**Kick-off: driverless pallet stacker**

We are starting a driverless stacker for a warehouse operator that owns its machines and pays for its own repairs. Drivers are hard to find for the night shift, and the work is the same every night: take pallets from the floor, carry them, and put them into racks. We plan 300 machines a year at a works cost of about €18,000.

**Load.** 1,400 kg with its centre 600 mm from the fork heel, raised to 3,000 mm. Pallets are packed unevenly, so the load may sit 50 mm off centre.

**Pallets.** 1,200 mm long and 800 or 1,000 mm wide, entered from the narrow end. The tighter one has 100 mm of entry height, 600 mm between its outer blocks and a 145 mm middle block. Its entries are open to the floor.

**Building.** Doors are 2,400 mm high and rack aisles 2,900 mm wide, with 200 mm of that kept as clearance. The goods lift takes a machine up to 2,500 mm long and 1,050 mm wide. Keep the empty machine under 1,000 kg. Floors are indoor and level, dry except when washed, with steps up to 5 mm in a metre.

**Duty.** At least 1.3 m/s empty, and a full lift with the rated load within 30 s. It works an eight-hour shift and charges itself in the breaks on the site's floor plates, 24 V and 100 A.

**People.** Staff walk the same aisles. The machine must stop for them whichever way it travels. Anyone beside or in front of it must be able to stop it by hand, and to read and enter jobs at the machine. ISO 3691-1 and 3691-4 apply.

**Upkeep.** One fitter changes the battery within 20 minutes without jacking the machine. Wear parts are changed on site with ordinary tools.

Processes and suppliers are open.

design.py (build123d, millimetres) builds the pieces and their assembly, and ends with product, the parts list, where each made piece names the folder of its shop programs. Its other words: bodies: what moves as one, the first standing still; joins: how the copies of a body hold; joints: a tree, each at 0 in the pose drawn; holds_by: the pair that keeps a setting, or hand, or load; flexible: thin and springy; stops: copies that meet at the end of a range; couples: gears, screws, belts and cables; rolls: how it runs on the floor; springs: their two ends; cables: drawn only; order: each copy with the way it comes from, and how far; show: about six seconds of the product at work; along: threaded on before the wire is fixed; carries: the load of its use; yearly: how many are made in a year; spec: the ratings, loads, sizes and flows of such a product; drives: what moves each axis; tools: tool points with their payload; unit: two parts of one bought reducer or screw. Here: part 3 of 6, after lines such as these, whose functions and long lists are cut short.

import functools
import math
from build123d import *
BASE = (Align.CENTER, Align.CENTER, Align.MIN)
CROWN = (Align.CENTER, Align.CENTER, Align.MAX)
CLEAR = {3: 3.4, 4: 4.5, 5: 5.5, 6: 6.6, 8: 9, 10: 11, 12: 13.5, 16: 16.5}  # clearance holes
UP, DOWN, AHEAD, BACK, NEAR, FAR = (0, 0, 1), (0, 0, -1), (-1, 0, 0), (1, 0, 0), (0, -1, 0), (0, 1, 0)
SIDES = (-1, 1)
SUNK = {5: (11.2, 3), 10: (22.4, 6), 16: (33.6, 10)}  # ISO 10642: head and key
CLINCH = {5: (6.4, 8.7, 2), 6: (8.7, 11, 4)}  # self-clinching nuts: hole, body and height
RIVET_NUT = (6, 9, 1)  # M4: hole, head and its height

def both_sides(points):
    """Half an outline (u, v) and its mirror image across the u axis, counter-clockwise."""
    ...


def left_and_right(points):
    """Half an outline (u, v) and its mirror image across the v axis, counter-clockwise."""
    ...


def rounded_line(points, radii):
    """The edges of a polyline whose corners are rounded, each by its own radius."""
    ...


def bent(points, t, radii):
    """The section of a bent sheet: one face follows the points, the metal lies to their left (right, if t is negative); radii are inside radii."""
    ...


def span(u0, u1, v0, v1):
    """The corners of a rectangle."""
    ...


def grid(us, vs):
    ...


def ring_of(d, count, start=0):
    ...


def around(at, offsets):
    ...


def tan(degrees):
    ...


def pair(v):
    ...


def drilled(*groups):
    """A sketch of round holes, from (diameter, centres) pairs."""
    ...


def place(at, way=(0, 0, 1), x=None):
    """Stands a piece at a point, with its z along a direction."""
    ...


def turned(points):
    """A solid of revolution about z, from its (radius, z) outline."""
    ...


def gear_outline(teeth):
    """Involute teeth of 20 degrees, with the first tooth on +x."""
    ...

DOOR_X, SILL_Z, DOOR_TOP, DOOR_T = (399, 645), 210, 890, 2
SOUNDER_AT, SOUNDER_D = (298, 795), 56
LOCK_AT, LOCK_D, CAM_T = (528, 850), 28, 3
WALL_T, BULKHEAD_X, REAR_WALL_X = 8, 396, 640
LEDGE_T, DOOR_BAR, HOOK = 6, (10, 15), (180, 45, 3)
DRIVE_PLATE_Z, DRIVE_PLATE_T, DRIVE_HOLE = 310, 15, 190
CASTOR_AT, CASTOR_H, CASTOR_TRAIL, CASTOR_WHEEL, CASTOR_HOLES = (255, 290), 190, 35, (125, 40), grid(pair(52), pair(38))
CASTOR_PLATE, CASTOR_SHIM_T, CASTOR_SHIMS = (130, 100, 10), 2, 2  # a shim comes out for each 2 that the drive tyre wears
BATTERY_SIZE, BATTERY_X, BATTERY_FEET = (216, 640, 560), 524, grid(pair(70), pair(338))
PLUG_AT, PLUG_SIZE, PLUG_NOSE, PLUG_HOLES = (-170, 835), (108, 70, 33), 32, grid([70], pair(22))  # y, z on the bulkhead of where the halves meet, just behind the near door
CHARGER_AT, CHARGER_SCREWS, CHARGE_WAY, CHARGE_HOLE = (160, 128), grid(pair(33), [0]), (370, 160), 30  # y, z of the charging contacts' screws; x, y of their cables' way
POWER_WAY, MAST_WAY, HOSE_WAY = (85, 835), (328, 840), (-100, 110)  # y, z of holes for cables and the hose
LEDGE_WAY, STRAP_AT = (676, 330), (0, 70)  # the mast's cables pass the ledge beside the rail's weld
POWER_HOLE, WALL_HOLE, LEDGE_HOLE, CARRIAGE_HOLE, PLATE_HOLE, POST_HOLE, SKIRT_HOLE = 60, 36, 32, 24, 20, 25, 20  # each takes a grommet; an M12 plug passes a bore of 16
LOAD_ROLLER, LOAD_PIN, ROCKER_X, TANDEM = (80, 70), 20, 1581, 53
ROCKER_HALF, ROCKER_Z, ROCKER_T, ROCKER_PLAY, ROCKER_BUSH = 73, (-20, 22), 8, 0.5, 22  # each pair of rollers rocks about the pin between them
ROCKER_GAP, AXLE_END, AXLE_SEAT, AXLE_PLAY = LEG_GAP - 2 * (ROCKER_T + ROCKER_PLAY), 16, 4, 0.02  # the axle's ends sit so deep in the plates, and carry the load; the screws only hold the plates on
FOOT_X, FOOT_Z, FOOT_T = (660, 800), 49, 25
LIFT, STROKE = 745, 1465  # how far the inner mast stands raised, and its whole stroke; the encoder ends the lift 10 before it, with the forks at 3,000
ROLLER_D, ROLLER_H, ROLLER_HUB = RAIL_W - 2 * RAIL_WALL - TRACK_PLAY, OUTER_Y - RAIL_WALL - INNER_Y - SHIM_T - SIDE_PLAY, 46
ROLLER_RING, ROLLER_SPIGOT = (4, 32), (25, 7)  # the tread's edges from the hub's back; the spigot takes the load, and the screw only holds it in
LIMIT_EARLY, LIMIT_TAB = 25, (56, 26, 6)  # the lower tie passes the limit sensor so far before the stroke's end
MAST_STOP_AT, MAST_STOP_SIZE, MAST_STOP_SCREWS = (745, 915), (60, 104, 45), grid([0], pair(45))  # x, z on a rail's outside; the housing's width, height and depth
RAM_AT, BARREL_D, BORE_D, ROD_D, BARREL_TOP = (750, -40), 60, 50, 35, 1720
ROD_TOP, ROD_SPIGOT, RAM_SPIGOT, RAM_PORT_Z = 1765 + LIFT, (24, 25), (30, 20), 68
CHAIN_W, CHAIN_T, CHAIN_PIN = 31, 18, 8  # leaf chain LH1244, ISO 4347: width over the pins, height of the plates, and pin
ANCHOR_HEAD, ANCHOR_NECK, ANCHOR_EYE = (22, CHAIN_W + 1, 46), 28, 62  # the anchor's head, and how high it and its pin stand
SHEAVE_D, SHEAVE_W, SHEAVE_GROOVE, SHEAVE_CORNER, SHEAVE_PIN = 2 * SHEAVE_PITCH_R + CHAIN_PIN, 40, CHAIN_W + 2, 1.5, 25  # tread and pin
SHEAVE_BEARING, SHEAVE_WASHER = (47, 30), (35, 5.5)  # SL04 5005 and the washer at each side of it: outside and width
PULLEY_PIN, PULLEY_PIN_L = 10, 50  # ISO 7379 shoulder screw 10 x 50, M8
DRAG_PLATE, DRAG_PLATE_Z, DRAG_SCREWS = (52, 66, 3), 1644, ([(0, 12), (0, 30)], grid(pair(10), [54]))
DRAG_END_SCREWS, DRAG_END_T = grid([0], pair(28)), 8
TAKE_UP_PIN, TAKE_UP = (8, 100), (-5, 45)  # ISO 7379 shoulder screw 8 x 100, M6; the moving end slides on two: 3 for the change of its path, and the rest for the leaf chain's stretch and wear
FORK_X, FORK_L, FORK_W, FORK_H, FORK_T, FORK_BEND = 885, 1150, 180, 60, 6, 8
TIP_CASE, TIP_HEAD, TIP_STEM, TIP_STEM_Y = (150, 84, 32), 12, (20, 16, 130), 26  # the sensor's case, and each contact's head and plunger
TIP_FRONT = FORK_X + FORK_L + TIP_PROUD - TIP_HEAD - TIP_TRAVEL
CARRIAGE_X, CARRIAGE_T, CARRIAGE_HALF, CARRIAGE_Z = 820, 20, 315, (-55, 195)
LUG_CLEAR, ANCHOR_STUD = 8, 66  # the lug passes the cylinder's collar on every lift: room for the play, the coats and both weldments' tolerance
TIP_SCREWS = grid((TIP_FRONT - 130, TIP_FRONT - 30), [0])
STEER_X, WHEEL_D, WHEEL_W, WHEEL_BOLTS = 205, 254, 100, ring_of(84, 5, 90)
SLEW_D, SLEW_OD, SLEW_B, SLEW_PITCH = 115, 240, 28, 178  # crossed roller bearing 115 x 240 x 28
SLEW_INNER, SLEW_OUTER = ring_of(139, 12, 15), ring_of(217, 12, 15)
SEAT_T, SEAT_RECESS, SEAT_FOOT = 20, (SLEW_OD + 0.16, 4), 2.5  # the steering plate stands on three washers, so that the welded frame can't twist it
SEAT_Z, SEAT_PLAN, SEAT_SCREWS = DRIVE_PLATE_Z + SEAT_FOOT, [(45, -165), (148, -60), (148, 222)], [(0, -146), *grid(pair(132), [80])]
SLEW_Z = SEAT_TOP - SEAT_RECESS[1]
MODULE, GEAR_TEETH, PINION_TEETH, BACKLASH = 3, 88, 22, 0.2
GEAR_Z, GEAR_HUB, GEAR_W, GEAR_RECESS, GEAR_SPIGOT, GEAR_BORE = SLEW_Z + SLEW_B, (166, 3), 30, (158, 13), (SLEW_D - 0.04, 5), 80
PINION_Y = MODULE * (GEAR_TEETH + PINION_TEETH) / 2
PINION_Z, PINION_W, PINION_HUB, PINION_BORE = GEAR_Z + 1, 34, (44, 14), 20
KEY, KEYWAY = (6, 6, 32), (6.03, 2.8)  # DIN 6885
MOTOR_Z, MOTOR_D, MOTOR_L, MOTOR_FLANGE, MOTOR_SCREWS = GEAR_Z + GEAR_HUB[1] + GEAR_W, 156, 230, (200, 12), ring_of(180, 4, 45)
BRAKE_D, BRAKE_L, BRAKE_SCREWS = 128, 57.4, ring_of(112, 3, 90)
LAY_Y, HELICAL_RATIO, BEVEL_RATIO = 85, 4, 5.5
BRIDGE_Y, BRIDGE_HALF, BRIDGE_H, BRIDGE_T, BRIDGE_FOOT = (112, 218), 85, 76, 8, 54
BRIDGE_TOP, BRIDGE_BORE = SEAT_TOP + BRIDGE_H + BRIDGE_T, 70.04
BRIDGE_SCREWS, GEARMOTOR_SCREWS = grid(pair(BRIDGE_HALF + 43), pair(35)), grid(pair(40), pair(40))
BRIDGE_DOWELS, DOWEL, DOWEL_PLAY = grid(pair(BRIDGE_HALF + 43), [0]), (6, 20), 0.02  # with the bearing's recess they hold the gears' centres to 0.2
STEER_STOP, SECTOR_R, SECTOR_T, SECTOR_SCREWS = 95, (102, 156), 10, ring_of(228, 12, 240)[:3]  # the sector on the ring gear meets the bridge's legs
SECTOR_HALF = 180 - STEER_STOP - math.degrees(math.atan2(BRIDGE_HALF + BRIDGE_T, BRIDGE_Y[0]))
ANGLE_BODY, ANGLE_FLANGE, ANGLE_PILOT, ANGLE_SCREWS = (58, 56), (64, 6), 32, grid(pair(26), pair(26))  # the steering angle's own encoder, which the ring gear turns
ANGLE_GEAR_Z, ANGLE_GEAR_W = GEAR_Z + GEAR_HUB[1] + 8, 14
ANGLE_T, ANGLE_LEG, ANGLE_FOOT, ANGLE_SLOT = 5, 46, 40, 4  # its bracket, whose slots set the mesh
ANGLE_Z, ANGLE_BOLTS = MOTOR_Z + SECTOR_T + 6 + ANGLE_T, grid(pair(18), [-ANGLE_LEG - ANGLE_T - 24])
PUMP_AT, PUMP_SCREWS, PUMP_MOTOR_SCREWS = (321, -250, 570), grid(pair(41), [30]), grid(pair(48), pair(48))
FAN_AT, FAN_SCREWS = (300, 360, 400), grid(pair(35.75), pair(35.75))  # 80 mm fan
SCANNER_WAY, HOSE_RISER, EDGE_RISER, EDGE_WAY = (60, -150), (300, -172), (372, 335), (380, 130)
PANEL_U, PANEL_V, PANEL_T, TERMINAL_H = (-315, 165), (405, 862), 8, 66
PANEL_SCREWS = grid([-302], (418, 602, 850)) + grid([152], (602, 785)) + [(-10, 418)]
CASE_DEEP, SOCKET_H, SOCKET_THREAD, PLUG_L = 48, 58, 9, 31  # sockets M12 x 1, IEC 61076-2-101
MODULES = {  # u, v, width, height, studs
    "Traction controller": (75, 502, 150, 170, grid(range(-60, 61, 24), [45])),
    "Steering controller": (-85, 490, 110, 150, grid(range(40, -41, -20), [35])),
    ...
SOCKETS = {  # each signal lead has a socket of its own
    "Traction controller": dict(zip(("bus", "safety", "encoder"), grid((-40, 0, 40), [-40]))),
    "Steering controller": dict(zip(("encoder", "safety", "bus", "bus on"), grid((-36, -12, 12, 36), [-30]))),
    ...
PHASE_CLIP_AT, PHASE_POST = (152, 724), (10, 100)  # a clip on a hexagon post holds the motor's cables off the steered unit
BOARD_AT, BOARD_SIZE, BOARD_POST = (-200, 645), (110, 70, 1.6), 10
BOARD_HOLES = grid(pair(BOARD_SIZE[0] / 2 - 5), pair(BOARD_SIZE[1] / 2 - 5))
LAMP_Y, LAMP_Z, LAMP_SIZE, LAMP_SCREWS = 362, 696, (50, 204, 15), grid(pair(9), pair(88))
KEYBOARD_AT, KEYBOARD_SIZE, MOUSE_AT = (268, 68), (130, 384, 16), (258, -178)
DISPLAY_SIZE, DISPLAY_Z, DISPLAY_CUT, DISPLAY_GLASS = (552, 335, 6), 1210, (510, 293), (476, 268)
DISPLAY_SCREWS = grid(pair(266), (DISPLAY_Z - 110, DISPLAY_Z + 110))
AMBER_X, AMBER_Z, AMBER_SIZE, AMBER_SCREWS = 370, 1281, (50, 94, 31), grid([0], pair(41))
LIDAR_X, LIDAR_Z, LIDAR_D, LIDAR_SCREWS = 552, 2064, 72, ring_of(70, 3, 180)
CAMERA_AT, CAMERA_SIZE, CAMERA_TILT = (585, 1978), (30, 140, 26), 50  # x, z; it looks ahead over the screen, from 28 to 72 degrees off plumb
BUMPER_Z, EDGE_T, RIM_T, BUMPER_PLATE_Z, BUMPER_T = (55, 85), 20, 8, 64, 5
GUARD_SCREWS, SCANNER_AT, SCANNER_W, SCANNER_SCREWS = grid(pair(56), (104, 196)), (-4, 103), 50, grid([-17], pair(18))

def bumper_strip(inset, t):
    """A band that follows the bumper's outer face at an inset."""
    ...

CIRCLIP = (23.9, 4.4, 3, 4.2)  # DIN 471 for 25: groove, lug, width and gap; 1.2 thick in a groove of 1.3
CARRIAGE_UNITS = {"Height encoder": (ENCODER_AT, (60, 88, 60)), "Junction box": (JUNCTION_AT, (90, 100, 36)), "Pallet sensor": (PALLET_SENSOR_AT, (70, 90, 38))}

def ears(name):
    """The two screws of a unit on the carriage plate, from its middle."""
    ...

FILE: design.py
# ---------------------------------------------------------------- Steering and electrics
def make_ring_gear():
    """Its spigot centres in the slewing bearing, and its recess centres the traction motor."""
    top, seat, low = GEAR_HUB[1] + GEAR_W, GEAR_SPIGOT[0] / 2, -GEAR_SPIGOT[1]
    with BuildPart() as gear:
        with BuildSketch(Plane.XY.offset(GEAR_HUB[1])):
            add(gear_outline(GEAR_TEETH))
        extrude(amount=GEAR_W)
        add(turned([(0, low), (seat - 1, low), (seat, low + 1), (seat, 0), (GEAR_HUB[0] / 2, 0), (GEAR_HUB[0] / 2, GEAR_HUB[1]), (0, GEAR_HUB[1])]))
        add(turned([(0, low), (GEAR_BORE / 2, low), (GEAR_BORE / 2, top - GEAR_RECESS[1]), (GEAR_RECESS[0] / 2, top - GEAR_RECESS[1]), (GEAR_RECESS[0] / 2, top - 0.5), (GEAR_RECESS[0] / 2 + 0.5, top), (0, top)]), mode=Mode.SUBTRACT)
        with BuildSketch():
            add(drilled((CLEAR[8], SLEW_INNER), (8, MOTOR_SCREWS + SECTOR_SCREWS)))
        extrude(amount=top, mode=Mode.SUBTRACT)
    return gear.part


def make_pinion():
    top = PINION_W + PINION_HUB[1]
    with BuildPart() as pinion:
        with BuildSketch():
            add(gear_outline(PINION_TEETH))
        extrude(amount=PINION_W)
        Cylinder(PINION_HUB[0] / 2, top, align=BASE)
        with BuildSketch():
            Circle(PINION_BORE / 2)
            Polygon(*span(0, PINION_BORE / 2 + KEYWAY[1], *pair(KEYWAY[0] / 2)), align=None)
        extrude(amount=top, mode=Mode.SUBTRACT)
        with Locations(place((0, PINION_HUB[0] / 2, top - PINION_HUB[1] / 2), FAR)):
            Hole(3, PINION_HUB[0] / 2)
    return pinion.part


def make_steering_bridge():
    toe = BRIDGE_HALF + BRIDGE_T + BRIDGE_FOOT
    with BuildPart() as bridge:
        with BuildSketch(Plane.XZ):
            add(bent(left_and_right([(toe, 0), (BRIDGE_HALF, 0), (BRIDGE_HALF, BRIDGE_H)]), -BRIDGE_T, 1.5 * BRIDGE_T))
        extrude(amount=(BRIDGE_Y[1] - BRIDGE_Y[0]) / 2, both=True)
        with BuildSketch():
            add(drilled((CLEAR[8], BRIDGE_SCREWS), (8, GEARMOTOR_SCREWS), (DOWEL[0] + DOWEL_PLAY, BRIDGE_DOWELS), (BRIDGE_BORE, [(0, 0)])))
        extrude(amount=BRIDGE_H + BRIDGE_T, mode=Mode.SUBTRACT)
    return bridge.part


def make_steering_plate():
    """Its milled recess centres the slewing bearing, and its dowels place the bridge."""
    r, floor = SEAT_RECESS[0] / 2, SEAT_T - SEAT_RECESS[1]
    with BuildPart() as plate:
        with BuildSketch() as plan:
            Polygon(*left_and_right(SEAT_PLAN), align=None)
            fillet(plan.vertices(), 10)
            add(drilled((DRIVE_HOLE, [(0, 0)]), (CLEAR[12], SEAT_SCREWS), (8, SLEW_OUTER + around((0, PINION_Y), BRIDGE_SCREWS)), (DOWEL[0], around((0, PINION_Y), BRIDGE_DOWELS))), mode=Mode.SUBTRACT)
        extrude(amount=SEAT_T)
        add(turned([(0, floor), (r, floor), (r, SEAT_T - 0.5), (r + 0.5, SEAT_T), (0, SEAT_T)]), mode=Mode.SUBTRACT)
    return plate.part


def make_stop_sector():
    inner, outer = SECTOR_R
    with BuildPart() as sector:
        with BuildSketch():
            Circle(outer)
            Circle(inner, mode=Mode.SUBTRACT)
            Polygon((0, 0), *[(x, -2 * outer) for x in pair(2 * outer * tan(SECTOR_HALF))], align=None, mode=Mode.INTERSECT)
            add(drilled((CLEAR[8], SECTOR_SCREWS)), mode=Mode.SUBTRACT)
        extrude(amount=SECTOR_T)
    return sector.part


def make_angle_bracket():
    """Holds the angle encoder over the stop sector's way; the encoder's pilot slides into the open slot."""
    half = ANGLE_FLANGE[0] / 2 + 2
    with BuildPart() as bracket:
        with BuildSketch(Plane.YZ):
            add(bent([(-ANGLE_LEG - ANGLE_T - ANGLE_FOOT, DRIVE_PLATE_Z), (-ANGLE_LEG, DRIVE_PLATE_Z), (-ANGLE_LEG, ANGLE_Z - ANGLE_T), (half, ANGLE_Z - ANGLE_T)], ANGLE_T, ANGLE_T))
        extrude(amount=half, both=True)
        with BuildSketch(Plane.XY.offset(ANGLE_Z)):
            SlotCenterPoint((0, half), (0, 0), ANGLE_PILOT + 0.3)
            add(drilled((4, ANGLE_SCREWS)))
        extrude(amount=-ANGLE_T, mode=Mode.SUBTRACT)
        with BuildSketch(Plane.XY.offset(DRIVE_PLATE_Z)), Locations(*ANGLE_BOLTS):
            SlotCenterToCenter(ANGLE_SLOT, CLEAR[6], rotation=90)
        extrude(amount=ANGLE_T, mode=Mode.SUBTRACT)
    return bracket.part


def module_screws(name):
    """Where a unit's flange is screwed to the panel, from its middle."""
    w, h = MODULES[name][2:4]
    return grid(pair(w / 2 - 10) if w > 60 else [0], pair(h / 2 - 8))


def make_electrical_panel():
    with BuildPart() as panel:
        with BuildSketch() as face:
            Polygon(*span(*PANEL_U, *PANEL_V), align=None)
            fillet(face.vertices(), 6)
            with Locations((-POWER_WAY[0], POWER_WAY[1] + 20)):
                SlotOverall(POWER_HOLE + 50, POWER_HOLE + 10, rotation=90, mode=Mode.SUBTRACT)
            add(drilled((CLEAR[6], PANEL_SCREWS), (5, [p for name, unit in MODULES.items() for p in around(unit, module_screws(name))] + [PHASE_CLIP_AT]), (3, around(BOARD_AT, BOARD_HOLES))), mode=Mode.SUBTRACT)
        extrude(amount=PANEL_T)
    return panel.part


def make_lamp_board():
    with BuildPart() as board:
        with BuildSketch():
            Rectangle(*BOARD_SIZE[:2])
            add(drilled((3.2, BOARD_HOLES)), mode=Mode.SUBTRACT)
        extrude(amount=BOARD_SIZE[2])
    return board.part


# ---------------------------------------------------------------- Standard parts
SOCKET = {3: (5.5, 2.5), 4: (7, 3), 5: (8.5, 4), 6: (10, 5), 8: (13, 6), 10: (16, 8), 12: (18, 10), 16: (24, 14)}  # ISO 4762: head and key
BUTTON = {4: (7.6, 2.5), 5: (9.5, 3), 8: (14, 5)}  # ISO 7380: head and key
NUTS = {3: (5.5, 2.4), 4: (7, 3.2), 12: (18, 6), 16: (24, 14.8)}  # across flats and height


@functools.cache
def make_screw(kind, d, length):
    """The head bears on z = 0, and the shank points down."""
    r, tip = d / 2, [(d / 2, 0.4 - length), (d / 2 - 0.4, -length), (0, -length)]
    if kind == "ISO4762":
        (head, key), top = SOCKET[d], d
        outline = [(0, top), (0.45 * head, top), (head / 2, 0.9 * top), (head / 2, 0), (r, 0)]
    elif kind == "ISO7380":
        (head, key), top = BUTTON[d], 0.55 * d
        outline = [(0, top), (0.62 * key, top), (0.45 * head, 0.4 * top), (head / 2, 0.15 * top), (head / 2, 0), (r, 0)]
    elif kind == "ISO10642":
        (head, key), top = SUNK[d], 0
        outline = [(0, 0), (head / 2, 0), (r, r - head / 2)]
    else:
        key, top, outline = r, 0, [(0, 0), (r, 0)]
    with BuildPart() as screw:
        add(turned(outline + tip))
        with BuildSketch(Plane.XY.offset(top)):
            RegularPolygon(key / 2, 6, major_radius=False)
        extrude(amount=-0.4 * d, mode=Mode.SUBTRACT)
    return screw.part


def hex_nut(d, flats, high):
    with BuildPart() as nut:
        with BuildSketch():
            RegularPolygon(flats / 2, 6, major_radius=False)
            Circle(d / 2, mode=Mode.SUBTRACT)
        extrude(amount=high)
    return nut.part


def make_nut(d):
    return hex_nut(d, *NUTS[d])


def make_weld_nut():
    """DIN 929 M8, with its projections melted down."""
    return hex_nut(8, 14, 6.5)


def make_washer(bore, outside, t):
    return turned(span(bore / 2, outside / 2, 0, t))


def make_dowel():
    d, length = DOWEL
    return turned([(0, 0), (0.4 * d, 0), (d / 2, 0.1 * d), (d / 2, length - 0.1 * d), (0.4 * d, length), (0, length)])


def make_clinch_nut(d):
    hole, body, high = CLINCH[d]
    return turned([(d / 2, -0.9), (hole / 2, -0.9), (hole / 2, 0), (body / 2, 0), (body / 2, high), (d / 2, high)])


def make_rivet_nut():
    """The collar that folds behind the wall when it is set is left out."""
    hole, head, high = RIVET_NUT
    return turned([(2.35, high), (head / 2, high), (head / 2, 0), (hole / 2, 0), (hole / 2, -9.6), (hole / 2 - 0.4, -10), (2, -10), (2, -5.5), (2.35, -5.5)])


WASHER_T = 1.5


def make_pinion_washer():
    return turned(span(3.2, 12.5, 0, WASHER_T))


def make_insert(d, length):
    return turned(span(d / 2, d / 2 + 0.5, -length, 0))


def make_sheave_circlip():
    groove, lug, width, gap = CIRCLIP
    inner, across, hanging = groove / 2, gap / 2 + 2, (Align.CENTER, Align.MAX)
    with BuildPart() as clip:
        with BuildSketch() as flat:
            with Locations((0, 0.2 * width)):
                Circle(inner + 0.8 * width)
            with Locations(*grid(pair(across), [-0.6 * inner])):
                Rectangle(4, inner + lug, align=hanging)
            Circle(inner + lug, mode=Mode.INTERSECT)
            Circle(inner, mode=Mode.SUBTRACT)
            Rectangle(gap, inner + 2 * lug, align=hanging, mode=Mode.SUBTRACT)
            fillet(flat.vertices(), 0.15 * width)
            add(drilled((2, grid(pair(across), [-math.sqrt((inner + lug - 2) ** 2 - across ** 2)]))), mode=Mode.SUBTRACT)
        extrude(amount=1.2)
    return clip.part


def make_sheave_inner_ring():
    return turned(span(SHEAVE_PIN / 2, SHEAVE_WASHER[0] / 2, *pair(SHEAVE_BEARING[1] / 2)))


def make_sheave_outer_ring():
    """With its rollers and seals; 0.02 tight in the sheave."""
    return turned(span(SHEAVE_WASHER[0] / 2 + 0.03, SHEAVE_BEARING[0] / 2 + 0.01, *pair(SHEAVE_BEARING[1] / 2 - 0.5)))


def make_rocker_bush():
    """0.06 tight in the rocker's plate."""
    return turned(span(LOAD_PIN / 2, ROCKER_BUSH / 2 + 0.03, *pair(ROCKER_T / 2)))


def make_pinion_key():
    with BuildPart() as key:
        with BuildSketch(Plane.YZ):
            SlotOverall(KEY[2], KEY[0], rotation=90)
        extrude(amount=KEY[1])
    return key.part


def shoulder_screw(d, length, thread, reach, head, key):
    """ISO 7379; its shoulder bears on z = 0."""
    r, core, top = d / 2 - 0.01, thread / 2 - 0.9, length + head[1]
    with BuildPart() as bolt:
        add(turned([(0, -reach), (thread / 2, -reach), (thread / 2, -2.8), (core, -2.8), (core, 0), (r, 0), (r, length), (head[0] / 2, length), (head[0] / 2, top), (0, top)]))
        with BuildSketch(Plane.XY.offset(top)):
            RegularPolygon(key / 2, 6, major_radius=False)
        extrude(amount=-0.6 * head[1], mode=Mode.SUBTRACT)
    return bolt.part


def make_pulley_bolt():
    return shoulder_screw(PULLEY_PIN, PULLEY_PIN_L, 8, 13, (16, 7), 5)


def make_take_up_pin():
    return shoulder_screw(*TAKE_UP_PIN, 6, 11, (13, 5.5), 4)


def make_board_post():
    with BuildPart() as post:
        add(hex_nut(3, 5.5, BOARD_POST))
        Cylinder(1.5, 3, align=BASE)
        Cylinder(1.5, 6, align=CROWN)
    return post.part


def make_clip_post():
    with BuildPart() as post:
        with BuildSketch():
            RegularPolygon(PHASE_POST[0] / 2, 6, major_radius=False)
        extrude(amount=PHASE_POST[1])
        Cylinder(2.5, PANEL_T - 0.5, align=CROWN)
        with Locations((0, 0, PHASE_POST[1])):
            Hole(2.5, 12)
    return post.part


def make_grommet(hole, wall):
    """The wall that it lines lies under z = 0."""
    r = hole / 2
    return turned([(r - 2, 2), (r + 2, 2), (r + 3, 0), (r, 0), (r, -wall), (r + 1, -wall), (r - 0.5, -wall - 2), (r - 2, -wall - 2)])

def make_antistatic_strap():
    with BuildPart() as strap:
        with BuildSketch(Plane.XZ):
            add(bent([(0, STRAP_AT[1] + 15), (0, 1), (40, 1)], 2, 10))
        extrude(amount=12.5, both=True)
        with Locations(place((2, 0, STRAP_AT[1]), BACK)):
            Hole(CLEAR[6] / 2, 2)
    return strap.part


def make_cable_clip():
    """A P-clip of 25; its foot lies on z = 0 with the screw at the origin."""
    with BuildPart() as clip:
        with BuildSketch(Plane.XZ):
            with Locations((22, 13.5)):
                Circle(13.5)
                Circle(12.5, mode=Mode.SUBTRACT)
            Polygon(*span(-7, 22, 0, 1), align=None)
        extrude(amount=6, both=True)
        Hole(CLEAR[5] / 2, 2)
    return clip.part


# ---------------------------------------------------------------- Wheels and rollers, bought
def make_load_roller():
    """Tyre, hub and both ball bearings are one solid."""
    r, w = LOAD_ROLLER[0] / 2, LOAD_ROLLER[1] / 2
    hub = ROCKER_GAP / 2 - ROCKER_PLAY
    return turned(both_sides([(LOAD_PIN / 2, hub), (14, hub), (14, w - 2), (23.5, w - 2), (23.5, w), (r - 3, w), (r, w - 3)]))


def make_castor_plate():
    with BuildPart() as plate:
        with BuildSketch(Plane.XY.offset(CASTOR_H)):
            RectangleRounded(*CASTOR_PLATE)
            add(drilled((CLEAR[10], CASTOR_HOLES)), mode=Mode.SUBTRACT)
        extrude(amount=-5)
        add(turned(span(15.05, 42, CASTOR_H - 18, CASTOR_H - 5)))
    return plate.part


def make_castor_fork():
    """The wheel runs in a swinging arm under two coil springs, which press with 0.6 kN as fitted and give 120 N/mm: 5 down, and 6 up to a stop. Arm and springs are drawn in one with the fork."""
    axle, half, top, pivot = CASTOR_WHEEL[0] / 2, CASTOR_WHEEL[1] / 2 + 2, CASTOR_H - 18.1, (-48, 70)
    seat, head, coils = axle + 12, top - 14, 7
    with BuildPart() as fork:
        with BuildSketch(Plane.XZ):
            Polygon((-42, head), (pivot[0] - 14, pivot[1]), (pivot[0] + 14, pivot[1]), (-6, head), align=None)
            SlotCenterPoint(((pivot[0] + CASTOR_TRAIL) / 2, (pivot[1] + axle) / 2), pivot, 30)
        extrude(amount=half + 6, both=True)
        Box(200, 2 * half, head, align=BASE, mode=Mode.SUBTRACT)
        with Locations((0, 0, head)):
            Box(84, 104, 10, align=BASE)
        add(turned([(0, head), (40, head), (40, top), (15, top), (15, CASTOR_H - 6), (0, CASTOR_H - 6)]))
        with Locations(*[(CASTOR_TRAIL - 12, y, seat) for y in pair(half + 18)]):
            Box(28, 28, 8, align=CROWN)
            add(turned([(0, 0), *[(12 - 3 * (k % 2), (head - seat) * k / (2 * coils)) for k in range(2 * coils + 1)], (0, head - seat)]))
        with Locations(*[place((x, 0, z), FAR) for x, z in (pivot, (CASTOR_TRAIL, axle))]):
            Cylinder(7.5, 2 * half + 14)
    return fork.part


def make_castor_wheel():
    r, w = CASTOR_WHEEL[0] / 2, CASTOR_WHEEL[1] / 2
    return turned(both_sides([(7.55, w + 1.8), (20, w + 1.8), (22, 8), (r - 18, 8), (r - 16, w), (r - 3, w), (r, w - 4)]))


def make_mast_roller_hub():
    """Its spigot sits in a rail, an arm or a pad; its nose takes the side thrust against the web."""
    r, end, low, high = ROLLER_SPIGOT[0] / 2 - 0.01, -ROLLER_SPIGOT[1], ROLLER_RING[0] - 0.1, ROLLER_RING[1] + 0.1
    return turned([(8, end), (r - 0.5, end), (r, end + 0.5), (r, 0), (ROLLER_HUB / 2, 0), (ROLLER_HUB / 2, low), (20, low), (20, high), (22, high), (22, ROLLER_H - 0.5), (21.5, ROLLER_H), (0, ROLLER_H), (0, 29), (8, 29)])


def make_mast_roller_ring():
    r, (low, high) = ROLLER_D / 2, ROLLER_RING
    return turned([(20.03, low), (r - 0.5, low), (r, low + 0.5), (r, high - 0.5), (r - 0.5, high), (20.03, high)])


# ---------------------------------------------------------------- Drive unit, bought; z from the floor, about the steering axis
AXLE_Z, CASE_Z, STAGE_Z = WHEEL_D / 2, (WHEEL_D + 6, DRIVE_PLATE_Z - DRIVE_PLATE_T - 2), (268, 284)
WHEEL_PLANE = Plane((0, 0, AXLE_Z), x_dir=BACK, z_dir=FAR)
INPUT_R = LAY_Y / (1 + HELICAL_RATIO)
CROWN_R, BEVEL_R = 75, 13.5


def slew_track(side):
    """The V of the crossed rollers, seen from the inner (-1) or the outer ring."""
    r, mid = SLEW_PITCH / 2 + 0.1 * side, SLEW_B / 2
    return [(r, 0), (r, mid - 8), (r + 8, mid), (r, mid + 8), (r, SLEW_B)]


def make_slewing_outer_ring():
    with BuildPart() as ring:
        add(turned(slew_track(1) + [(SLEW_OD / 2 - 1, SLEW_B), (SLEW_OD / 2, SLEW_B - 1), (SLEW_OD / 2, 0)]))
        with Locations(*[(x, y, SLEW_B) for x, y in SLEW_OUTER]):
            CounterBoreHole(CLEAR[8] / 2, 7, 8.6)
    return ring.part


def make_slewing_inner_ring():
    with BuildPart() as ring:
        add(turned(slew_track(-1) + [(SLEW_D / 2, SLEW_B), (SLEW_D / 2, 0)]))
        with Locations(*SLEW_INNER):
            Hole(CLEAR[8] / 2)
    return ring.part


def make_gearbox_housing():
    with BuildPart() as housing:
        with BuildSketch(WHEEL_PLANE.offset(WHEEL_W / 2 + 4)):
            Circle(CROWN_R + 10)
            Polygon(*span(-55, 55, AXLE_Z - CASE_Z[0], 0), align=None)
        extrude(amount=70)
        with BuildSketch(Plane.XY.offset(CASE_Z[0])):
            SlotCenterPoint((0, LAY_Y / 2), (0, LAY_Y), 156)
        extrude(amount=CASE_Z[1] - CASE_Z[0])
        add(turned([(0, CASE_Z[1]), (80, CASE_Z[1]), (80, SLEW_Z), (SLEW_D / 2 - 0.03, SLEW_Z), (SLEW_D / 2 - 0.03, SLEW_Z + 5), (SLEW_D / 2 - 1, SLEW_Z + 6), (0, SLEW_Z + 6)]))
        with BuildSketch(Plane.XY.offset(STAGE_Z[0] - 0.2)):  # the helical stage's oil room
            add(drilled((2 * INPUT_R + 4, [(0, 0)]), (2 * (LAY_Y - INPUT_R) + 4, [(0, LAY_Y)])))
        extrude(amount=STAGE_Z[1] - STAGE_Z[0] + 0.4, mode=Mode.SUBTRACT)
        with Locations((0, 0, STAGE_Z[1])):
            Cylinder(16.03, 60, align=BASE, mode=Mode.SUBTRACT)
        with Locations((0, LAY_Y, AXLE_Z)):
            Cylinder(BEVEL_R + 0.03, STAGE_Z[0] - AXLE_Z, align=BASE, mode=Mode.SUBTRACT)
        with Locations(WHEEL_PLANE.offset(LAY_Y - BEVEL_R - 2)):  # the bevel stage's oil room
            Cylinder(CROWN_R + 3, 2 * BEVEL_R + 14.7, align=BASE, mode=Mode.SUBTRACT)
        with Locations(WHEEL_PLANE):
            Cylinder(25.03, 119, align=BASE, mode=Mode.SUBTRACT)
        with Locations(*[(x, y, SLEW_Z) for x, y in SLEW_INNER]):
            Hole(4, 16)
    return housing.part


def keyed(d, width, high):
    """The section of a shaft with its key."""
    with BuildSketch() as section:
        Circle(d / 2)
        Polygon(*span(0, d / 2 + high, *pair(width / 2)), align=None)
    return section.sketch


def make_gearbox_input():
    """The helical pinion with the motor's socket; its teeth stand as their pitch circle."""
    with BuildPart() as shaft:
        add(turned([(0, STAGE_Z[0]), (INPUT_R - 0.1, STAGE_Z[0]), (INPUT_R - 0.1, STAGE_Z[1]), (16, STAGE_Z[1]), (16, GEAR_Z - 10), (0, GEAR_Z - 10)]))
        with BuildSketch(Plane.XY.offset(GEAR_Z - 40)):
            add(keyed(22.02, 6, 2.8))
        extrude(amount=30, mode=Mode.SUBTRACT)
    return shaft.part


def make_gearbox_layshaft():
    """The helical wheel and the bevel pinion; their teeth stand as their pitch circles."""
    r, low = LAY_Y - INPUT_R - 0.1, AXLE_Z + CROWN_R - 24
    return turned([(0, low), (BEVEL_R - 4, low), (BEVEL_R, low + 22), (BEVEL_R, STAGE_Z[0]), (r, STAGE_Z[0]), (r, STAGE_Z[1]), (0, STAGE_Z[1])])


def make_gearbox_output():
    """The wheel's flange and shaft, with the crown wheel; z runs along the axle."""
    face = LAY_Y + BEVEL_R + 0.2
    with BuildPart() as shaft:
        add(turned([(0, 19), (29, 19), (29.97, 20), (29.97, 30), (55, 30), (55, WHEEL_W / 2 + 3.8), (25, WHEEL_W / 2 + 3.8), (25, face), (CROWN_R - 24, face), (CROWN_R - 24, face - 3.5),
                    (CROWN_R, face), (CROWN_R, face + 12), (25, face + 12), (25, 118), (0, 118)]))
        with Locations(*[(x, y, 30) for x, y in WHEEL_BOLTS]):
            Hole(6, 20)
    return shaft.part


def make_wheel_centre():
    w, rim = WHEEL_W / 2, WHEEL_D / 2 - 25
    with BuildPart() as centre:
        add(turned([(30, 18), (rim - 14, 18), (rim - 10, -w), (rim, -w), (rim, w), (rim - 10, w), (rim - 12, 30), (30, 30)]))
        with Locations(*WHEEL_BOLTS):
            Hole(CLEAR[12] / 2)
    return centre.part


def make_tyre():
    w, r = WHEEL_W / 2, WHEEL_D / 2
    return turned(both_sides([(r - 25, w), (r - 6, w - 2), (r, w - 8)]))


MOTOR_STUDS = grid([-92], (-26, 0, 26))


def make_traction_motor():
    with BuildPart() as motor:
        add(turned([(0, -4), (GEAR_RECESS[0] / 2 - 0.03, -4), (GEAR_RECESS[0] / 2 - 0.03, 0), (MOTOR_FLANGE[0] / 2, 0), (MOTOR_FLANGE[0] / 2, MOTOR_FLANGE[1]), (MOTOR_D / 2, MOTOR_FLANGE[1]),
                    (MOTOR_D / 2, MOTOR_L - 4), (MOTOR_D / 2 - 4, MOTOR_L), (0, MOTOR_L)]))
        with BuildSketch(Plane.XY.offset(35)), PolarLocations(MOTOR_D / 2, 24):  # cooling ribs
            Rectangle(14, 11)
        extrude(amount=MOTOR_L - 70, mode=Mode.SUBTRACT)
        with Locations((-84, 0, MOTOR_L - 15)):
            Box(40, 80, 55, align=CROWN)
        with Locations(*[(x, y, MOTOR_L - 15) for x, y in MOTOR_STUDS]):
            Cylinder(6, 14, align=BASE)
        add(turned([(0, -4), (11.03, -4), (11.03, 39.8), (45.4, 39.8), (45.4, 190.2), (12.53, 190.2), (12.53, MOTOR_L), (0, MOTOR_L)]), mode=Mode.SUBTRACT)
        with Locations(*MOTOR_SCREWS):
            Hole(CLEAR[8] / 2, MOTOR_FLANGE[1])
        with Locations(*[(x, y, MOTOR_L) for x, y in BRAKE_SCREWS]):
            Hole(3, 20)
    return motor.part


def make_traction_rotor():
    low = GEAR_Z - 38 - MOTOR_Z
    with BuildPart() as rotor:
        add(turned([(0, low), (10, low), (11, low + 1), (11, 40), (45, 40), (45, 190), (12.49, 190), (12.49, MOTOR_L + 4), (9.99, MOTOR_L + 4), (9.99, MOTOR_L + BRAKE_L + 22), (0, MOTOR_L + BRAKE_L + 22)]))
        for z, shaft in ((low + 2, (22, 6, 2.5)), (MOTOR_L + 10, (19.98, 6, 2.5))):
            with BuildSketch(Plane.XY.offset(z)):
                add(keyed(*shaft))
            extrude(amount=20)
    return rotor.part


ENCODER_SCREWS = grid(pair(38), [0])


def make_brake_body():
    """Flange, armature and coil of the spring-applied brake, released."""
    r = BRAKE_D / 2
    with BuildPart() as brake:
        add(turned(span(19, r, 0, 9)))
        add(turned([(19, 18.6), (r - 0.5, 18.6), (r - 0.5, 25.6), (r, 25.6), (r, BRAKE_L - 1.5), (r - 1.5, BRAKE_L), (19, BRAKE_L)]))
        with Locations(*BRAKE_SCREWS):
            Cylinder(5, 20, align=BASE)
            Hole(3.2)
        with Locations(*[(x, y, BRAKE_L) for x, y in ENCODER_SCREWS]):
            Hole(2, 10)
    return brake.part


def make_brake_disc():
    with BuildPart() as disc:
        add(turned([(0, 9.3), (50, 9.3), (50, 18.3), (17, 18.3), (17, 29.3), (0, 29.3)]))
        with BuildSketch():
            add(keyed(20, 6, 2.8))
        extrude(amount=35, mode=Mode.SUBTRACT)
    return disc.part


def make_motor_encoder():
    with BuildPart() as encoder:
        with BuildSketch():
            SlotOverall(90, 16)
            add(drilled((CLEAR[4], ENCODER_SCREWS)), mode=Mode.SUBTRACT)
        extrude(amount=2)
        Cylinder(29, 28, align=BASE)
        Cylinder(10.1, 24, align=BASE, mode=Mode.SUBTRACT)
    return encoder.part


def make_angle_encoder():
    """Its square flange stands on z = 0."""
    with BuildPart() as encoder:
        with BuildSketch():
            RectangleRounded(ANGLE_FLANGE[0], ANGLE_FLANGE[0], 4)
            add(drilled((CLEAR[4], ANGLE_SCREWS)), mode=Mode.SUBTRACT)
        extrude(amount=ANGLE_FLANGE[1])
        Cylinder(ANGLE_BODY[0] / 2, ANGLE_BODY[1], align=BASE)
        chamfer(encoder.edges().group_by(Axis.Z)[-1], 2)
        Cylinder(ANGLE_PILOT / 2, ANGLE_T, align=CROWN)
        add(turned(span(0, 5.03, -ANGLE_T, 30)), mode=Mode.SUBTRACT)
    return encoder.part


def make_angle_pinion():
    """The encoder's shaft with its measuring pinion, which comes pinned on it."""
    low = ANGLE_GEAR_Z - ANGLE_Z
    with BuildPart() as pinion:
        with BuildSketch(Plane.XY.offset(low)):
            add(gear_outline(PINION_TEETH))
        extrude(amount=ANGLE_GEAR_W)
        add(turned([(0, low - 10), (12, low - 10), (12, low + 1), (5, low + 1), (5, 29.9), (0, 29.9)]))
    return pinion.part


GEARMOTOR_H = 240


def make_steering_motor():
    """Planetary gearbox, servo motor and absolute encoder; z = 0 is its flange's face."""
    with BuildPart() as motor:
        with BuildSketch():
            RectangleRounded(100, 100, 10)
            add(drilled((CLEAR[8], GEARMOTOR_SCREWS)), mode=Mode.SUBTRACT)
        extrude(amount=10)
        add(turned([(0, -BRIDGE_T), (34, -BRIDGE_T), (35, 1 - BRIDGE_T), (35, 0), (45, 0), (45, 92), (40, 92), (40, 100), (43, 100), (43, 212), (35, 214), (35, GEARMOTOR_H - 3), (32, GEARMOTOR_H), (0, GEARMOTOR_H)]))
        with Locations((0, 0, 30)):
            Cylinder(12.53, 40, align=CROWN, mode=Mode.SUBTRACT)
    return motor.part


KEY_Z = PINION_Z + 22


def make_steering_shaft():
    low, shoulder = PINION_Z - BRIDGE_TOP, PINION_Z + PINION_W + PINION_HUB[1] - BRIDGE_TOP
    with BuildPart() as shaft:
        add(turned([(0, low), (9, low), (9.99, low + 1), (9.99, shoulder), (12.5, shoulder), (12.5, 29.9), (0, 29.9)]))
        with Locations((PINION_BORE / 2 - 3.5, 0, KEY_Z - BRIDGE_TOP)):
            add(make_pinion_key(), mode=Mode.SUBTRACT)
        with Locations(place((0, 0, low), DOWN)):
            Hole(3, 16)
    return shaft.part


# ---------------------------------------------------------------- Lift, bought
PISTON_L, RAM_FLOOR = 60, 90


def make_cylinder_barrel():
    gland, (spigot, deep) = RAM_FLOOR + PISTON_L + STROKE, RAM_SPIGOT
    with BuildPart() as barrel:
        add(turned([(0, FOOT_Z - deep), (spigot / 2 - 1, FOOT_Z - deep), (spigot / 2, FOOT_Z - deep + 1), (spigot / 2, FOOT_Z), (BARREL_D / 2, FOOT_Z), (BARREL_D / 2, BARREL_TOP - 2), (BARREL_D / 2 - 2, BARREL_TOP),
                    (ROD_D / 2 + 0.03, BARREL_TOP), (ROD_D / 2 + 0.03, gland), (BORE_D / 2, gland), (BORE_D / 2, RAM_FLOOR), (4, RAM_FLOOR), (4, RAM_PORT_Z - 4), (0, RAM_PORT_Z - 4)]))
        with Locations(place((-BARREL_D / 2, 0, RAM_PORT_Z), AHEAD)):  # port G3/8
            Hole(8.33, 16)
            Hole(4, BARREL_D / 2)
    return barrel.part


def make_piston_rod():
    low, (spigot, high) = RAM_FLOOR + LIFT, ROD_SPIGOT
    return turned([(0, low), (BORE_D / 2 - 0.03, low), (BORE_D / 2 - 0.03, low + PISTON_L), (ROD_D / 2, low + PISTON_L), (ROD_D / 2, ROD_TOP), (spigot / 2 - 0.05, ROD_TOP),
                   (spigot / 2 - 0.05, ROD_TOP + high - 1), (spigot / 2 - 1, ROD_TOP + high), (0, ROD_TOP + high)])


def make_burst_valve():
    with BuildPart() as valve:
        add(hex_nut(8, 22, 24))
        add(turned(span(4, 8.33, -12, 36)))
    return valve.part


def make_chain_anchor():
    """z = 0 is the top of the plate that it stands in."""
    with BuildPart() as anchor:
        add(turned([(0, -ANCHOR_STUD), (7, -ANCHOR_STUD), (8, 1 - ANCHOR_STUD), (8, ANCHOR_NECK), (0, ANCHOR_NECK)]))
        with Locations((0, 0, ANCHOR_NECK)):
            Box(*ANCHOR_HEAD, align=BASE)
        fillet(anchor.edges().filter_by(Axis.Y).group_by(Axis.Z)[-1], 10)
        with Locations(place((0, 0, ANCHOR_EYE), FAR)):
            Cylinder(CHAIN_PIN / 2, ANCHOR_HEAD[1] + 4)
    return anchor.part


TANK_SCREWS = [place((x, y, -4), (x, y, 0)) for x, y in ring_of(116, 4, 45)]


def make_pump_manifold():
    """Gear pump with check, relief and proportional lowering valves; z = 0 is its underside."""
    back = BULKHEAD_X - PUMP_AT[0]
    with BuildPart() as block:
        with BuildSketch():
            Polygon(*span(-60, back, -60, 60), align=None)
        extrude(amount=60)
        chamfer(block.edges().filter_by(Axis.Z).group_by(Axis.X)[0], 10)
        Cylinder(54.9, 8, align=CROWN)  # the pump's flange, in the tank's neck
        Cylinder(24, 90, align=CROWN)
        with Locations((0, 0, 60)):
            Hole(30, 6)
            with Locations(*PUMP_MOTOR_SCREWS):
                Hole(3, 12)
        with Locations(*TANK_SCREWS):
            Hole(2, 13)
        with Locations(place((-60, 15, 30), AHEAD)):  # the lowering valve's coil
            Cylinder(19, 55, align=BASE)
        with Locations(place((-60, -28, 30), AHEAD)):  # the relief valve
            Cylinder(10, 25, align=BASE)
        with Locations((HOSE_RISER[0] - PUMP_AT[0], 74, 30)):  # the pressure port's elbow, G3/8
            Box(24, 30, 24)
        with Locations(*[place((back, y, z), BACK) for y, z in PUMP_SCREWS]):
            Hole(5, 22)
    return block.part


PUMP_STUDS, PUMP_TOP = grid(pair(25), [20]), 244


def make_pump_motor():
    with BuildPart() as motor:
        add(turned([(0, 55), (29.95, 55), (29.95, 60), (57, 60), (57, 222), (50, 230), (0, 230)]))
        with BuildSketch(Plane.XY.offset(60)):
            RectangleRounded(114, 114, 9)
            add(drilled((CLEAR[6], PUMP_MOTOR_SCREWS)), mode=Mode.SUBTRACT)
        extrude(amount=8)
        with Locations(*[(x, y, PUMP_TOP) for x, y in PUMP_STUDS]):
            Cylinder(7, 14, align=CROWN)
    return motor.part


def make_oil_tank():
    """It holds 5 litres; a whole lift takes 2.9."""
    with BuildPart() as tank:
        for wall, mode in ((0, Mode.ADD), (3, Mode.SUBTRACT)):
            with BuildSketch(Plane.XY.offset(wall - 250)), Locations((-26, 0)):
                RectangleRounded(188 - 2 * wall, 128 - 2 * wall, 16 - wall)
            extrude(amount=240 - 2 * wall, mode=mode)
        with Locations((0, 0, -13)):
            Cylinder(58, 13, align=BASE)
            Cylinder(55, 13, align=BASE, mode=Mode.SUBTRACT)
        with Locations((-100, -35, -10)):  # filler and breather
            Cylinder(14, 20, align=BASE)
        with Locations(*TANK_SCREWS):
            Hole(CLEAR[4] / 2, 5)
    return tank.part


# ---------------------------------------------------------------- Electrics, bought
BATTERY_POLES = grid((-20, 20), [-250])


def make_battery():
    w, l, h = BATTERY_SIZE
    with BuildPart() as battery:
        Box(w, l, h, align=BASE)
        fillet(battery.edges().filter_by(Axis.Z), 6)
        with BuildSketch():
            Rectangle(w - 40, l + 70)
            add(drilled((CLEAR[8], BATTERY_FEET)), mode=Mode.SUBTRACT)
        extrude(amount=6)
        with Locations(*[(x, y, h) for x, y in BATTERY_POLES]):
            Cylinder(11, 20, align=BASE)
        with Locations(*[(0, y, h / 2) for y in pair(l / 2)]):  # a pull bar in a recess at each end
            Box(120, 100, 90, mode=Mode.SUBTRACT)
        with Locations(*[place((0, y, h / 2), BACK) for y in pair(l / 2 - 9)]):
            Cylinder(8, 120)
    return battery.part


def make_battery_socket():
    """The truck's half of the connector, screwed to the bulkhead; the battery's half comes from -x."""
    l, w, h = PLUG_SIZE
    with BuildPart() as socket:
        Box(l, w, h, align=(Align.MIN, Align.CENTER, Align.MIN))
        fillet(socket.edges().filter_by(Axis.X), 3)
        with Locations((0, 0, h / 2)):
            Box(2 * PLUG_NOSE, w - 8, h - 8, mode=Mode.SUBTRACT)
        with Locations(*PLUG_HOLES):
            Hole(CLEAR[6] / 2)
    return socket.part


def make_battery_plug():
    """The battery's half: only its contacts' springs hold it, and it pulls out by its handle."""
    l, w, h = PLUG_SIZE
    with BuildPart() as plug:
        with Locations((0, 0, 0.5)):
            Box(l - PLUG_NOSE, w, h - 0.5, align=(Align.MAX, Align.CENTER, Align.MIN))
        fillet(plug.edges().filter_by(Axis.X), 3)
        with Locations((0, 0, h / 2)):
            Box(2 * PLUG_NOSE - 1, w - 8.2, h - 8.2)
        with BuildSketch(Plane.XY.offset(h)):
            with Locations((-90, 0)):
                RectangleRounded(90, 104, 16)
            with Locations((-102, 0)):
                RectangleRounded(36, 84, 10, mode=Mode.SUBTRACT)
        extrude(amount=12)
    return plug.part


def make_charging_contacts():
    """Two sprung brushes ride up on the charger's floor plate; a relay in the case keeps them dead elsewhere. The origin lies between its screws."""
    floor = -CHARGER_AT[1]
    with BuildPart() as unit:
        with BuildSketch():
            Polygon(*span(-45, 45, floor + 40, 12), align=None)
            add(drilled((CLEAR[6], CHARGER_SCREWS)), mode=Mode.SUBTRACT)
        extrude(amount=5)
        with BuildSketch():
            Polygon(*span(-45, 45, floor + 40, -13), align=None)
        extrude(amount=55)
        with Locations(*[place((x, floor + 40, 29), NEAR, BACK) for x in pair(26)]):
            Box(20, 40, 18, align=BASE)
        chamfer(unit.edges().group_by(Axis.Y)[0].filter_by(Axis.X), 8)
    return unit.part


def make_signal_plug():
    """z = 0 is the end of its coupling nut; its keyed insert is left out."""
    return turned([(6, 0), (7.5, 0), (7.5, 13), (6.5, 13), (6.5, 22), (4, PLUG_L), (0, PLUG_L), (0, SOCKET_THREAD), (6, SOCKET_THREAD)])


def panel_unit(name, fins=0):
    """A cased unit on a flange, with its studs and sockets on top."""
    _, _, w, h, studs = MODULES[name]
    with BuildPart() as unit:
        with BuildSketch():
            RectangleRounded(w, h, 5)
            add(drilled((CLEAR[5], module_screws(name))), mode=Mode.SUBTRACT)
        extrude(amount=4)
        with BuildSketch():
            RectangleRounded(w - 2, h - 32, 6)
        extrude(amount=CASE_DEEP)
        chamfer(unit.edges().group_by(Axis.Z)[-1], 3)
        if fins:
            with Locations(*[(x, 0, 8 + 8 * k) for x in pair(w / 2) for k in range(fins)]):
                Box(14, h - 34, 4, mode=Mode.SUBTRACT)
        if studs:
            with Locations(*studs):
                Cylinder(7, TERMINAL_H, align=BASE)
        if name in SOCKETS:
            with Locations(*SOCKETS[name].values()):
                Cylinder(6, SOCKET_H, align=BASE)
    return unit.part


def make_traction_controller():
    return panel_unit("Traction controller", 3)


def make_steering_controller():
    return panel_unit("Steering controller", 2)


def make_converter():
    return panel_unit("Converter", 4)


def make_main_contactor():
    return panel_unit("Main contactor")


def make_pump_contactor():
    return panel_unit("Pump contactor")


def make_main_fuse():
    return panel_unit("Main fuse")


def make_branch_fuses():
    return panel_unit("Branch fuses")


def make_computer():
    return panel_unit("Computer", 4)


def make_safety_controller():
    return panel_unit("Safety controller")


def make_fan():
    with BuildPart() as fan:
        with BuildSketch():
            RectangleRounded(80, 80, 4)
            add(drilled((76, [(0, 0)]), (4.4, FAN_SCREWS)), mode=Mode.SUBTRACT)
            Circle(16)
            with PolarLocations(26, 7):
                Rectangle(26, 9, rotation=20)
        extrude(amount=25)
    return fan.part


def carriage_unit(name):
    w, h, deep = CARRIAGE_UNITS[name][1]
    with BuildPart() as unit:
        with BuildSketch():
            RectangleRounded(w, h, 4)
            add(drilled((CLEAR[5], ears(name))), mode=Mode.SUBTRACT)
        extrude(amount=3)
        with BuildSketch():
            RectangleRounded(w, h - 28, 4)
        extrude(amount=deep)
        chamfer(unit.edges().group_by(Axis.Z)[-1], 2)
    return unit.part


def make_height_encoder():
    return carriage_unit("Height encoder")


def make_junction_box():
    return carriage_unit("Junction box")


def make_pallet_sensor():
    return carriage_unit("Pallet sensor")


def make_fork_tip_sensor():
    """It lies wholly behind the fork's nose."""
    (length, wide, high), (w, h, _) = TIP_CASE, TIP_STEM
    face = Plane((TIP_FRONT, 0, -FORK_T - high / 2), x_dir=FAR, z_dir=BACK)
    with BuildPart() as sensor:
        with BuildSketch(face):
            RectangleRounded(wide, high, 3)
        extrude(amount=-length)
        with BuildSketch(face), Locations(*grid(pair(TIP_STEM_Y), [0])):
            Rectangle(w + 0.2, h + 0.2)
        extrude(amount=10 - length, mode=Mode.SUBTRACT)
        with Locations(Location(face)):
            Hole(6, 2)
        with Locations(*[(x, y, -FORK_T) for x, y in TIP_SCREWS]):
            Hole(2.5, 14)
    return sensor.part


def make_fork_tip_contact():
    """A sprung head on its plunger; the head's back is z = 0."""
    with BuildPart() as contact:
        Box(2 * TIP_STEM_Y - 18, TIP_CASE[2] - 4, TIP_HEAD, align=BASE)
        fillet(contact.edges().filter_by(Axis.Y).group_by(Axis.Z)[-1], 8)
        Box(*TIP_STEM, align=CROWN)
    return contact.part


def make_limit_sensor():
    """M12 inductive sensor; z = 0 is its tab's front. The lower tie passes 2 from its face."""
    face = -LIMIT_TAB[2]
    return turned([(0, face), (6, face), (6, 34), (3.5, 40), (0, 40)])


def make_drag_chain_start():
    """The chain's fixed end bracket, behind its plate."""
    with BuildPart() as bracket:
        with BuildSketch():
            Polygon(*span(-19, 19, 44, 84), align=None)
            add(drilled((4, DRAG_SCREWS[1])), mode=Mode.SUBTRACT)
        extrude(amount=18)
    return bracket.part


def make_drag_chain_end():
    """The chain's moving end bracket; its ears slide on the take-up's pins."""
    with BuildPart() as bracket:
        with BuildSketch():
            RectangleRounded(CARRIAGE_T, 76, 4)
            add(drilled((TAKE_UP_PIN[0] + 0.3, DRAG_END_SCREWS)), mode=Mode.SUBTRACT)
        extrude(amount=DRAG_END_T)
        Box(20, 38, 30, align=BASE)
    return bracket.part


def make_lidar():
    with BuildPart() as lidar:
        with BuildSketch():
            RectangleRounded(100, 100, 22)
        extrude(amount=60)
        Cylinder(LIDAR_D / 2, 76, align=BASE)
        with Locations(*LIDAR_SCREWS):
            Hole(2.5, 10)
    return lidar.part


def make_lidar_window():
    return turned(span(0, LIDAR_D / 2 - 1, 76, 110))


def make_lidar_cap():
    return turned([(0, 110), (LIDAR_D / 2, 110), (LIDAR_D / 2, 114), (LIDAR_D / 2 - 2, 116), (0, 116)])


CAMERA_ENDS = [place((0, side * CAMERA_SIZE[1] / 2, 0), (0, side, 0)) for side in SIDES]


def make_depth_camera():
    """It looks along -z, and turns on a tapped hole in each end."""
    w, l, h = CAMERA_SIZE
    with BuildPart() as camera:
        Box(w, l, h)
        fillet(camera.edges().filter_by(Axis.Y), 4)
        with Locations(*[place((0, y, -h / 2), DOWN) for y in (-22, 0, 22)]):  # the lenses
            Hole(5, 1)
        with Locations(*CAMERA_ENDS):
            Hole(2, 9)
    return camera.part


def make_scanner():
    with BuildPart() as scanner:
        with BuildSketch():
            RectangleRounded(SCANNER_W, SCANNER_W, 4)
        extrude(amount=35)
        add(turned([(0, 35), (23, 35), (23, 42), (20, 44), (21.5, 66), (19, 70), (0, 70)]))
        with Locations(*[(x - SCANNER_AT[0], y) for x, y in SCANNER_SCREWS]):
            Hole(1.5, 8)
    return scanner.part


def make_safety_edge():
    """A rubber profile with a switching strip inside, laid round the rim."""
    line, radii = bumper_strip(0, EDGE_T)
    with BuildPart() as edge:
        with BuildSketch(Plane.XY.offset(BUMPER_Z[0])):
            add(bent(line, EDGE_T, radii))
        extrude(amount=BUMPER_Z[1] - BUMPER_Z[0])
        outer = Wire(rounded_line(*bumper_strip(0, 0)))
        fillet([e for e in edge.edges() if e.bounding_box().size.Z < 1 and outer.distance_to(Vector(e.center().X, e.center().Y)) < 1], 11)
    return edge.part


def make_display():
    """z = 0 is the back of its bezel, which bears on the frame."""
    w, h, t = DISPLAY_SIZE
    with BuildPart() as display:
        Box(w, h, t, align=BASE)
        with Locations((0, 0, t)):
            Box(DISPLAY_GLASS[0] + 3, DISPLAY_GLASS[1] + 3, 2, mode=Mode.SUBTRACT)
        with BuildSketch():
            RectangleRounded(DISPLAY_CUT[0] - 2, DISPLAY_CUT[1] - 2, 12)
        extrude(amount=-40)
        with Locations(*[(y, z - DISPLAY_Z) for y, z in DISPLAY_SCREWS]):
            Hole(2, t - 1)
    return display.part


def make_display_glass():
    with BuildPart() as glass:
        with Locations((0, 0, DISPLAY_SIZE[2])):
            Box(*DISPLAY_GLASS, 1, align=CROWN)
    return glass.part


def make_keyboard():
    w, l, h = KEYBOARD_SIZE
    with BuildPart() as keyboard:
        with BuildSketch():
            RectangleRounded(w, l, 6)
        extrude(amount=h)
        with BuildSketch(Plane.XY.offset(h)):
            for y, columns in ((44, 15), (-144, 4)):
                with Locations((0, y)), GridLocations(19, 19, 6, columns):
                    Rectangle(15, 15)
        extrude(amount=5)
    return keyboard.part


def make_mouse():
    with BuildPart() as mouse:
        with BuildSketch():
            SlotOverall(104, 60)
        extrude(amount=26)
        fillet(mouse.edges().group_by(Axis.Z)[-1], 20)
    return mouse.part


def make_corner_lamp():
    w, l, h = LAMP_SIZE
    with BuildPart() as lamp:
        with BuildSketch():
            SlotOverall(l, w, rotation=90)
        extrude(amount=h)
        fillet(lamp.edges().group_by(Axis.Z)[-1], 8)
        with Locations(*[(x, y, h) for x, y in LAMP_SCREWS]):
            CounterBoreHole(1.6, 3.2, h - 4)
    return lamp.part


def make_amber_lamp():
    w, l, h = AMBER_SIZE
    with BuildPart() as lamp:
        with BuildSketch(Plane.YZ):
            Polygon(*left_and_right([(l / 2, 0), (l / 2, 8), (l / 2 - 14, h)]), align=None)
        extrude(amount=w / 2, both=True)
        with Locations((0, 0, h)), GridLocations(20, 16, 2, 4):  # the LEDs' lenses
            Sphere(4)
        with Locations(*[(x, y, h) for x, y in AMBER_SCREWS]):
            CounterBoreHole(1.6, 3.2, h - 4)
    return lamp.part


def switch_body(d, collar, high, deep):
    """The collar bears on the panel at z = 0; the threaded body and its contacts pass the hole."""
    return turned([(0, high), (collar / 2 - 1, high), (collar / 2, high - 1), (collar / 2, 0), (d / 2, 0), (d / 2, -14), (d / 2 - 1.5, -14), (d / 2 - 1.5, -deep), (0, -deep)])


def mushroom(d, low, high):
    with BuildPart() as head:
        with Locations((0, 0, low)):
            Cylinder(0.25 * d, high - low, align=BASE)
        with Locations((0, 0, high)):
            Cylinder(d / 2, 0.65 * (high - low), align=CROWN)
        fillet(head.edges().group_by(Axis.Z)[-1], 0.17 * d)
    return head.part


def make_console_stop():
    return switch_body(22, 30, 11, 45)


def make_console_stop_head():
    return mushroom(58, 11, 38)


def make_shoulder_stop():
    return switch_body(16, 22, 6, 30)


def make_shoulder_stop_head():
    return mushroom(32, 6, 28)


def make_mast_stop():
    """The housing of a stop button; it stands on the outside of a mast rail."""
    w, h, deep = MAST_STOP_SIZE
    with BuildPart() as box:
        with BuildSketch():
            RectangleRounded(w, h, 4)
            add(drilled((CLEAR[5], MAST_STOP_SCREWS)), mode=Mode.SUBTRACT)
        extrude(amount=3)
        with BuildSketch():
            RectangleRounded(w, h - 28, 4)
        extrude(amount=deep)
        chamfer(box.edges().group_by(Axis.Z)[-1], 2)
    return box.part


def make_mast_stop_head():
    return mushroom(40, MAST_STOP_SIZE[2], MAST_STOP_SIZE[2] + 28)


def make_start_button():
    return switch_body(22, 30, 8, 45)


def make_start_button_cap():
    return turned([(0, 8), (11, 8), (11, 9.5), (9, 10.5), (0, 10.5)])


def make_selector():
    with BuildPart() as switch:
        add(switch_body(22, 30, 9, 45))
        with BuildSketch(Plane.XY.offset(9)):
            SlotOverall(27, 8)
        extrude(amount=14)
    return switch.part


def make_key_switch():
    with BuildPart() as switch:
        add(switch_body(22, 30, 12, 45))
        with BuildSketch(Plane.YZ):  # the key
            Polygon(*span(-4, 4, 12, 22), align=None)
            with Locations((0, 30)):
                RectangleRounded(22, 20, 6)
        extrude(amount=1.2, both=True)
    return switch.part


def make_small_button():
    with BuildPart() as button:
        add(switch_body(16, 22, 6, 32))
        Cylinder(7, 10, align=BASE)
    return button.part


PANEL_NUTS = {16: (19, 2.5), 22: (27, 3), LOCK_D: (34, 5), SOUNDER_D: (64, 6)}  # across flats and height


def make_panel_nut(d):
    return hex_nut(d, *PANEL_NUTS[d])

def make_sounder():
    with BuildPart() as sounder:
        add(turned([(0, 1), (26, 1), (28, 3), (34, 3), (36, 1.5), (36, 0), (SOUNDER_D / 2, 0), (SOUNDER_D / 2, -30), (0, -30)]))
        with Locations((0, 0, 1)), GridLocations(0, 10, 1, 3):
            Box(36, 4, 4, mode=Mode.SUBTRACT)
    return sounder.part


LOCK_DEEP = DOOR_T + DOOR_BAR[0] + 0.5  # the cam turns behind the door bar with this play
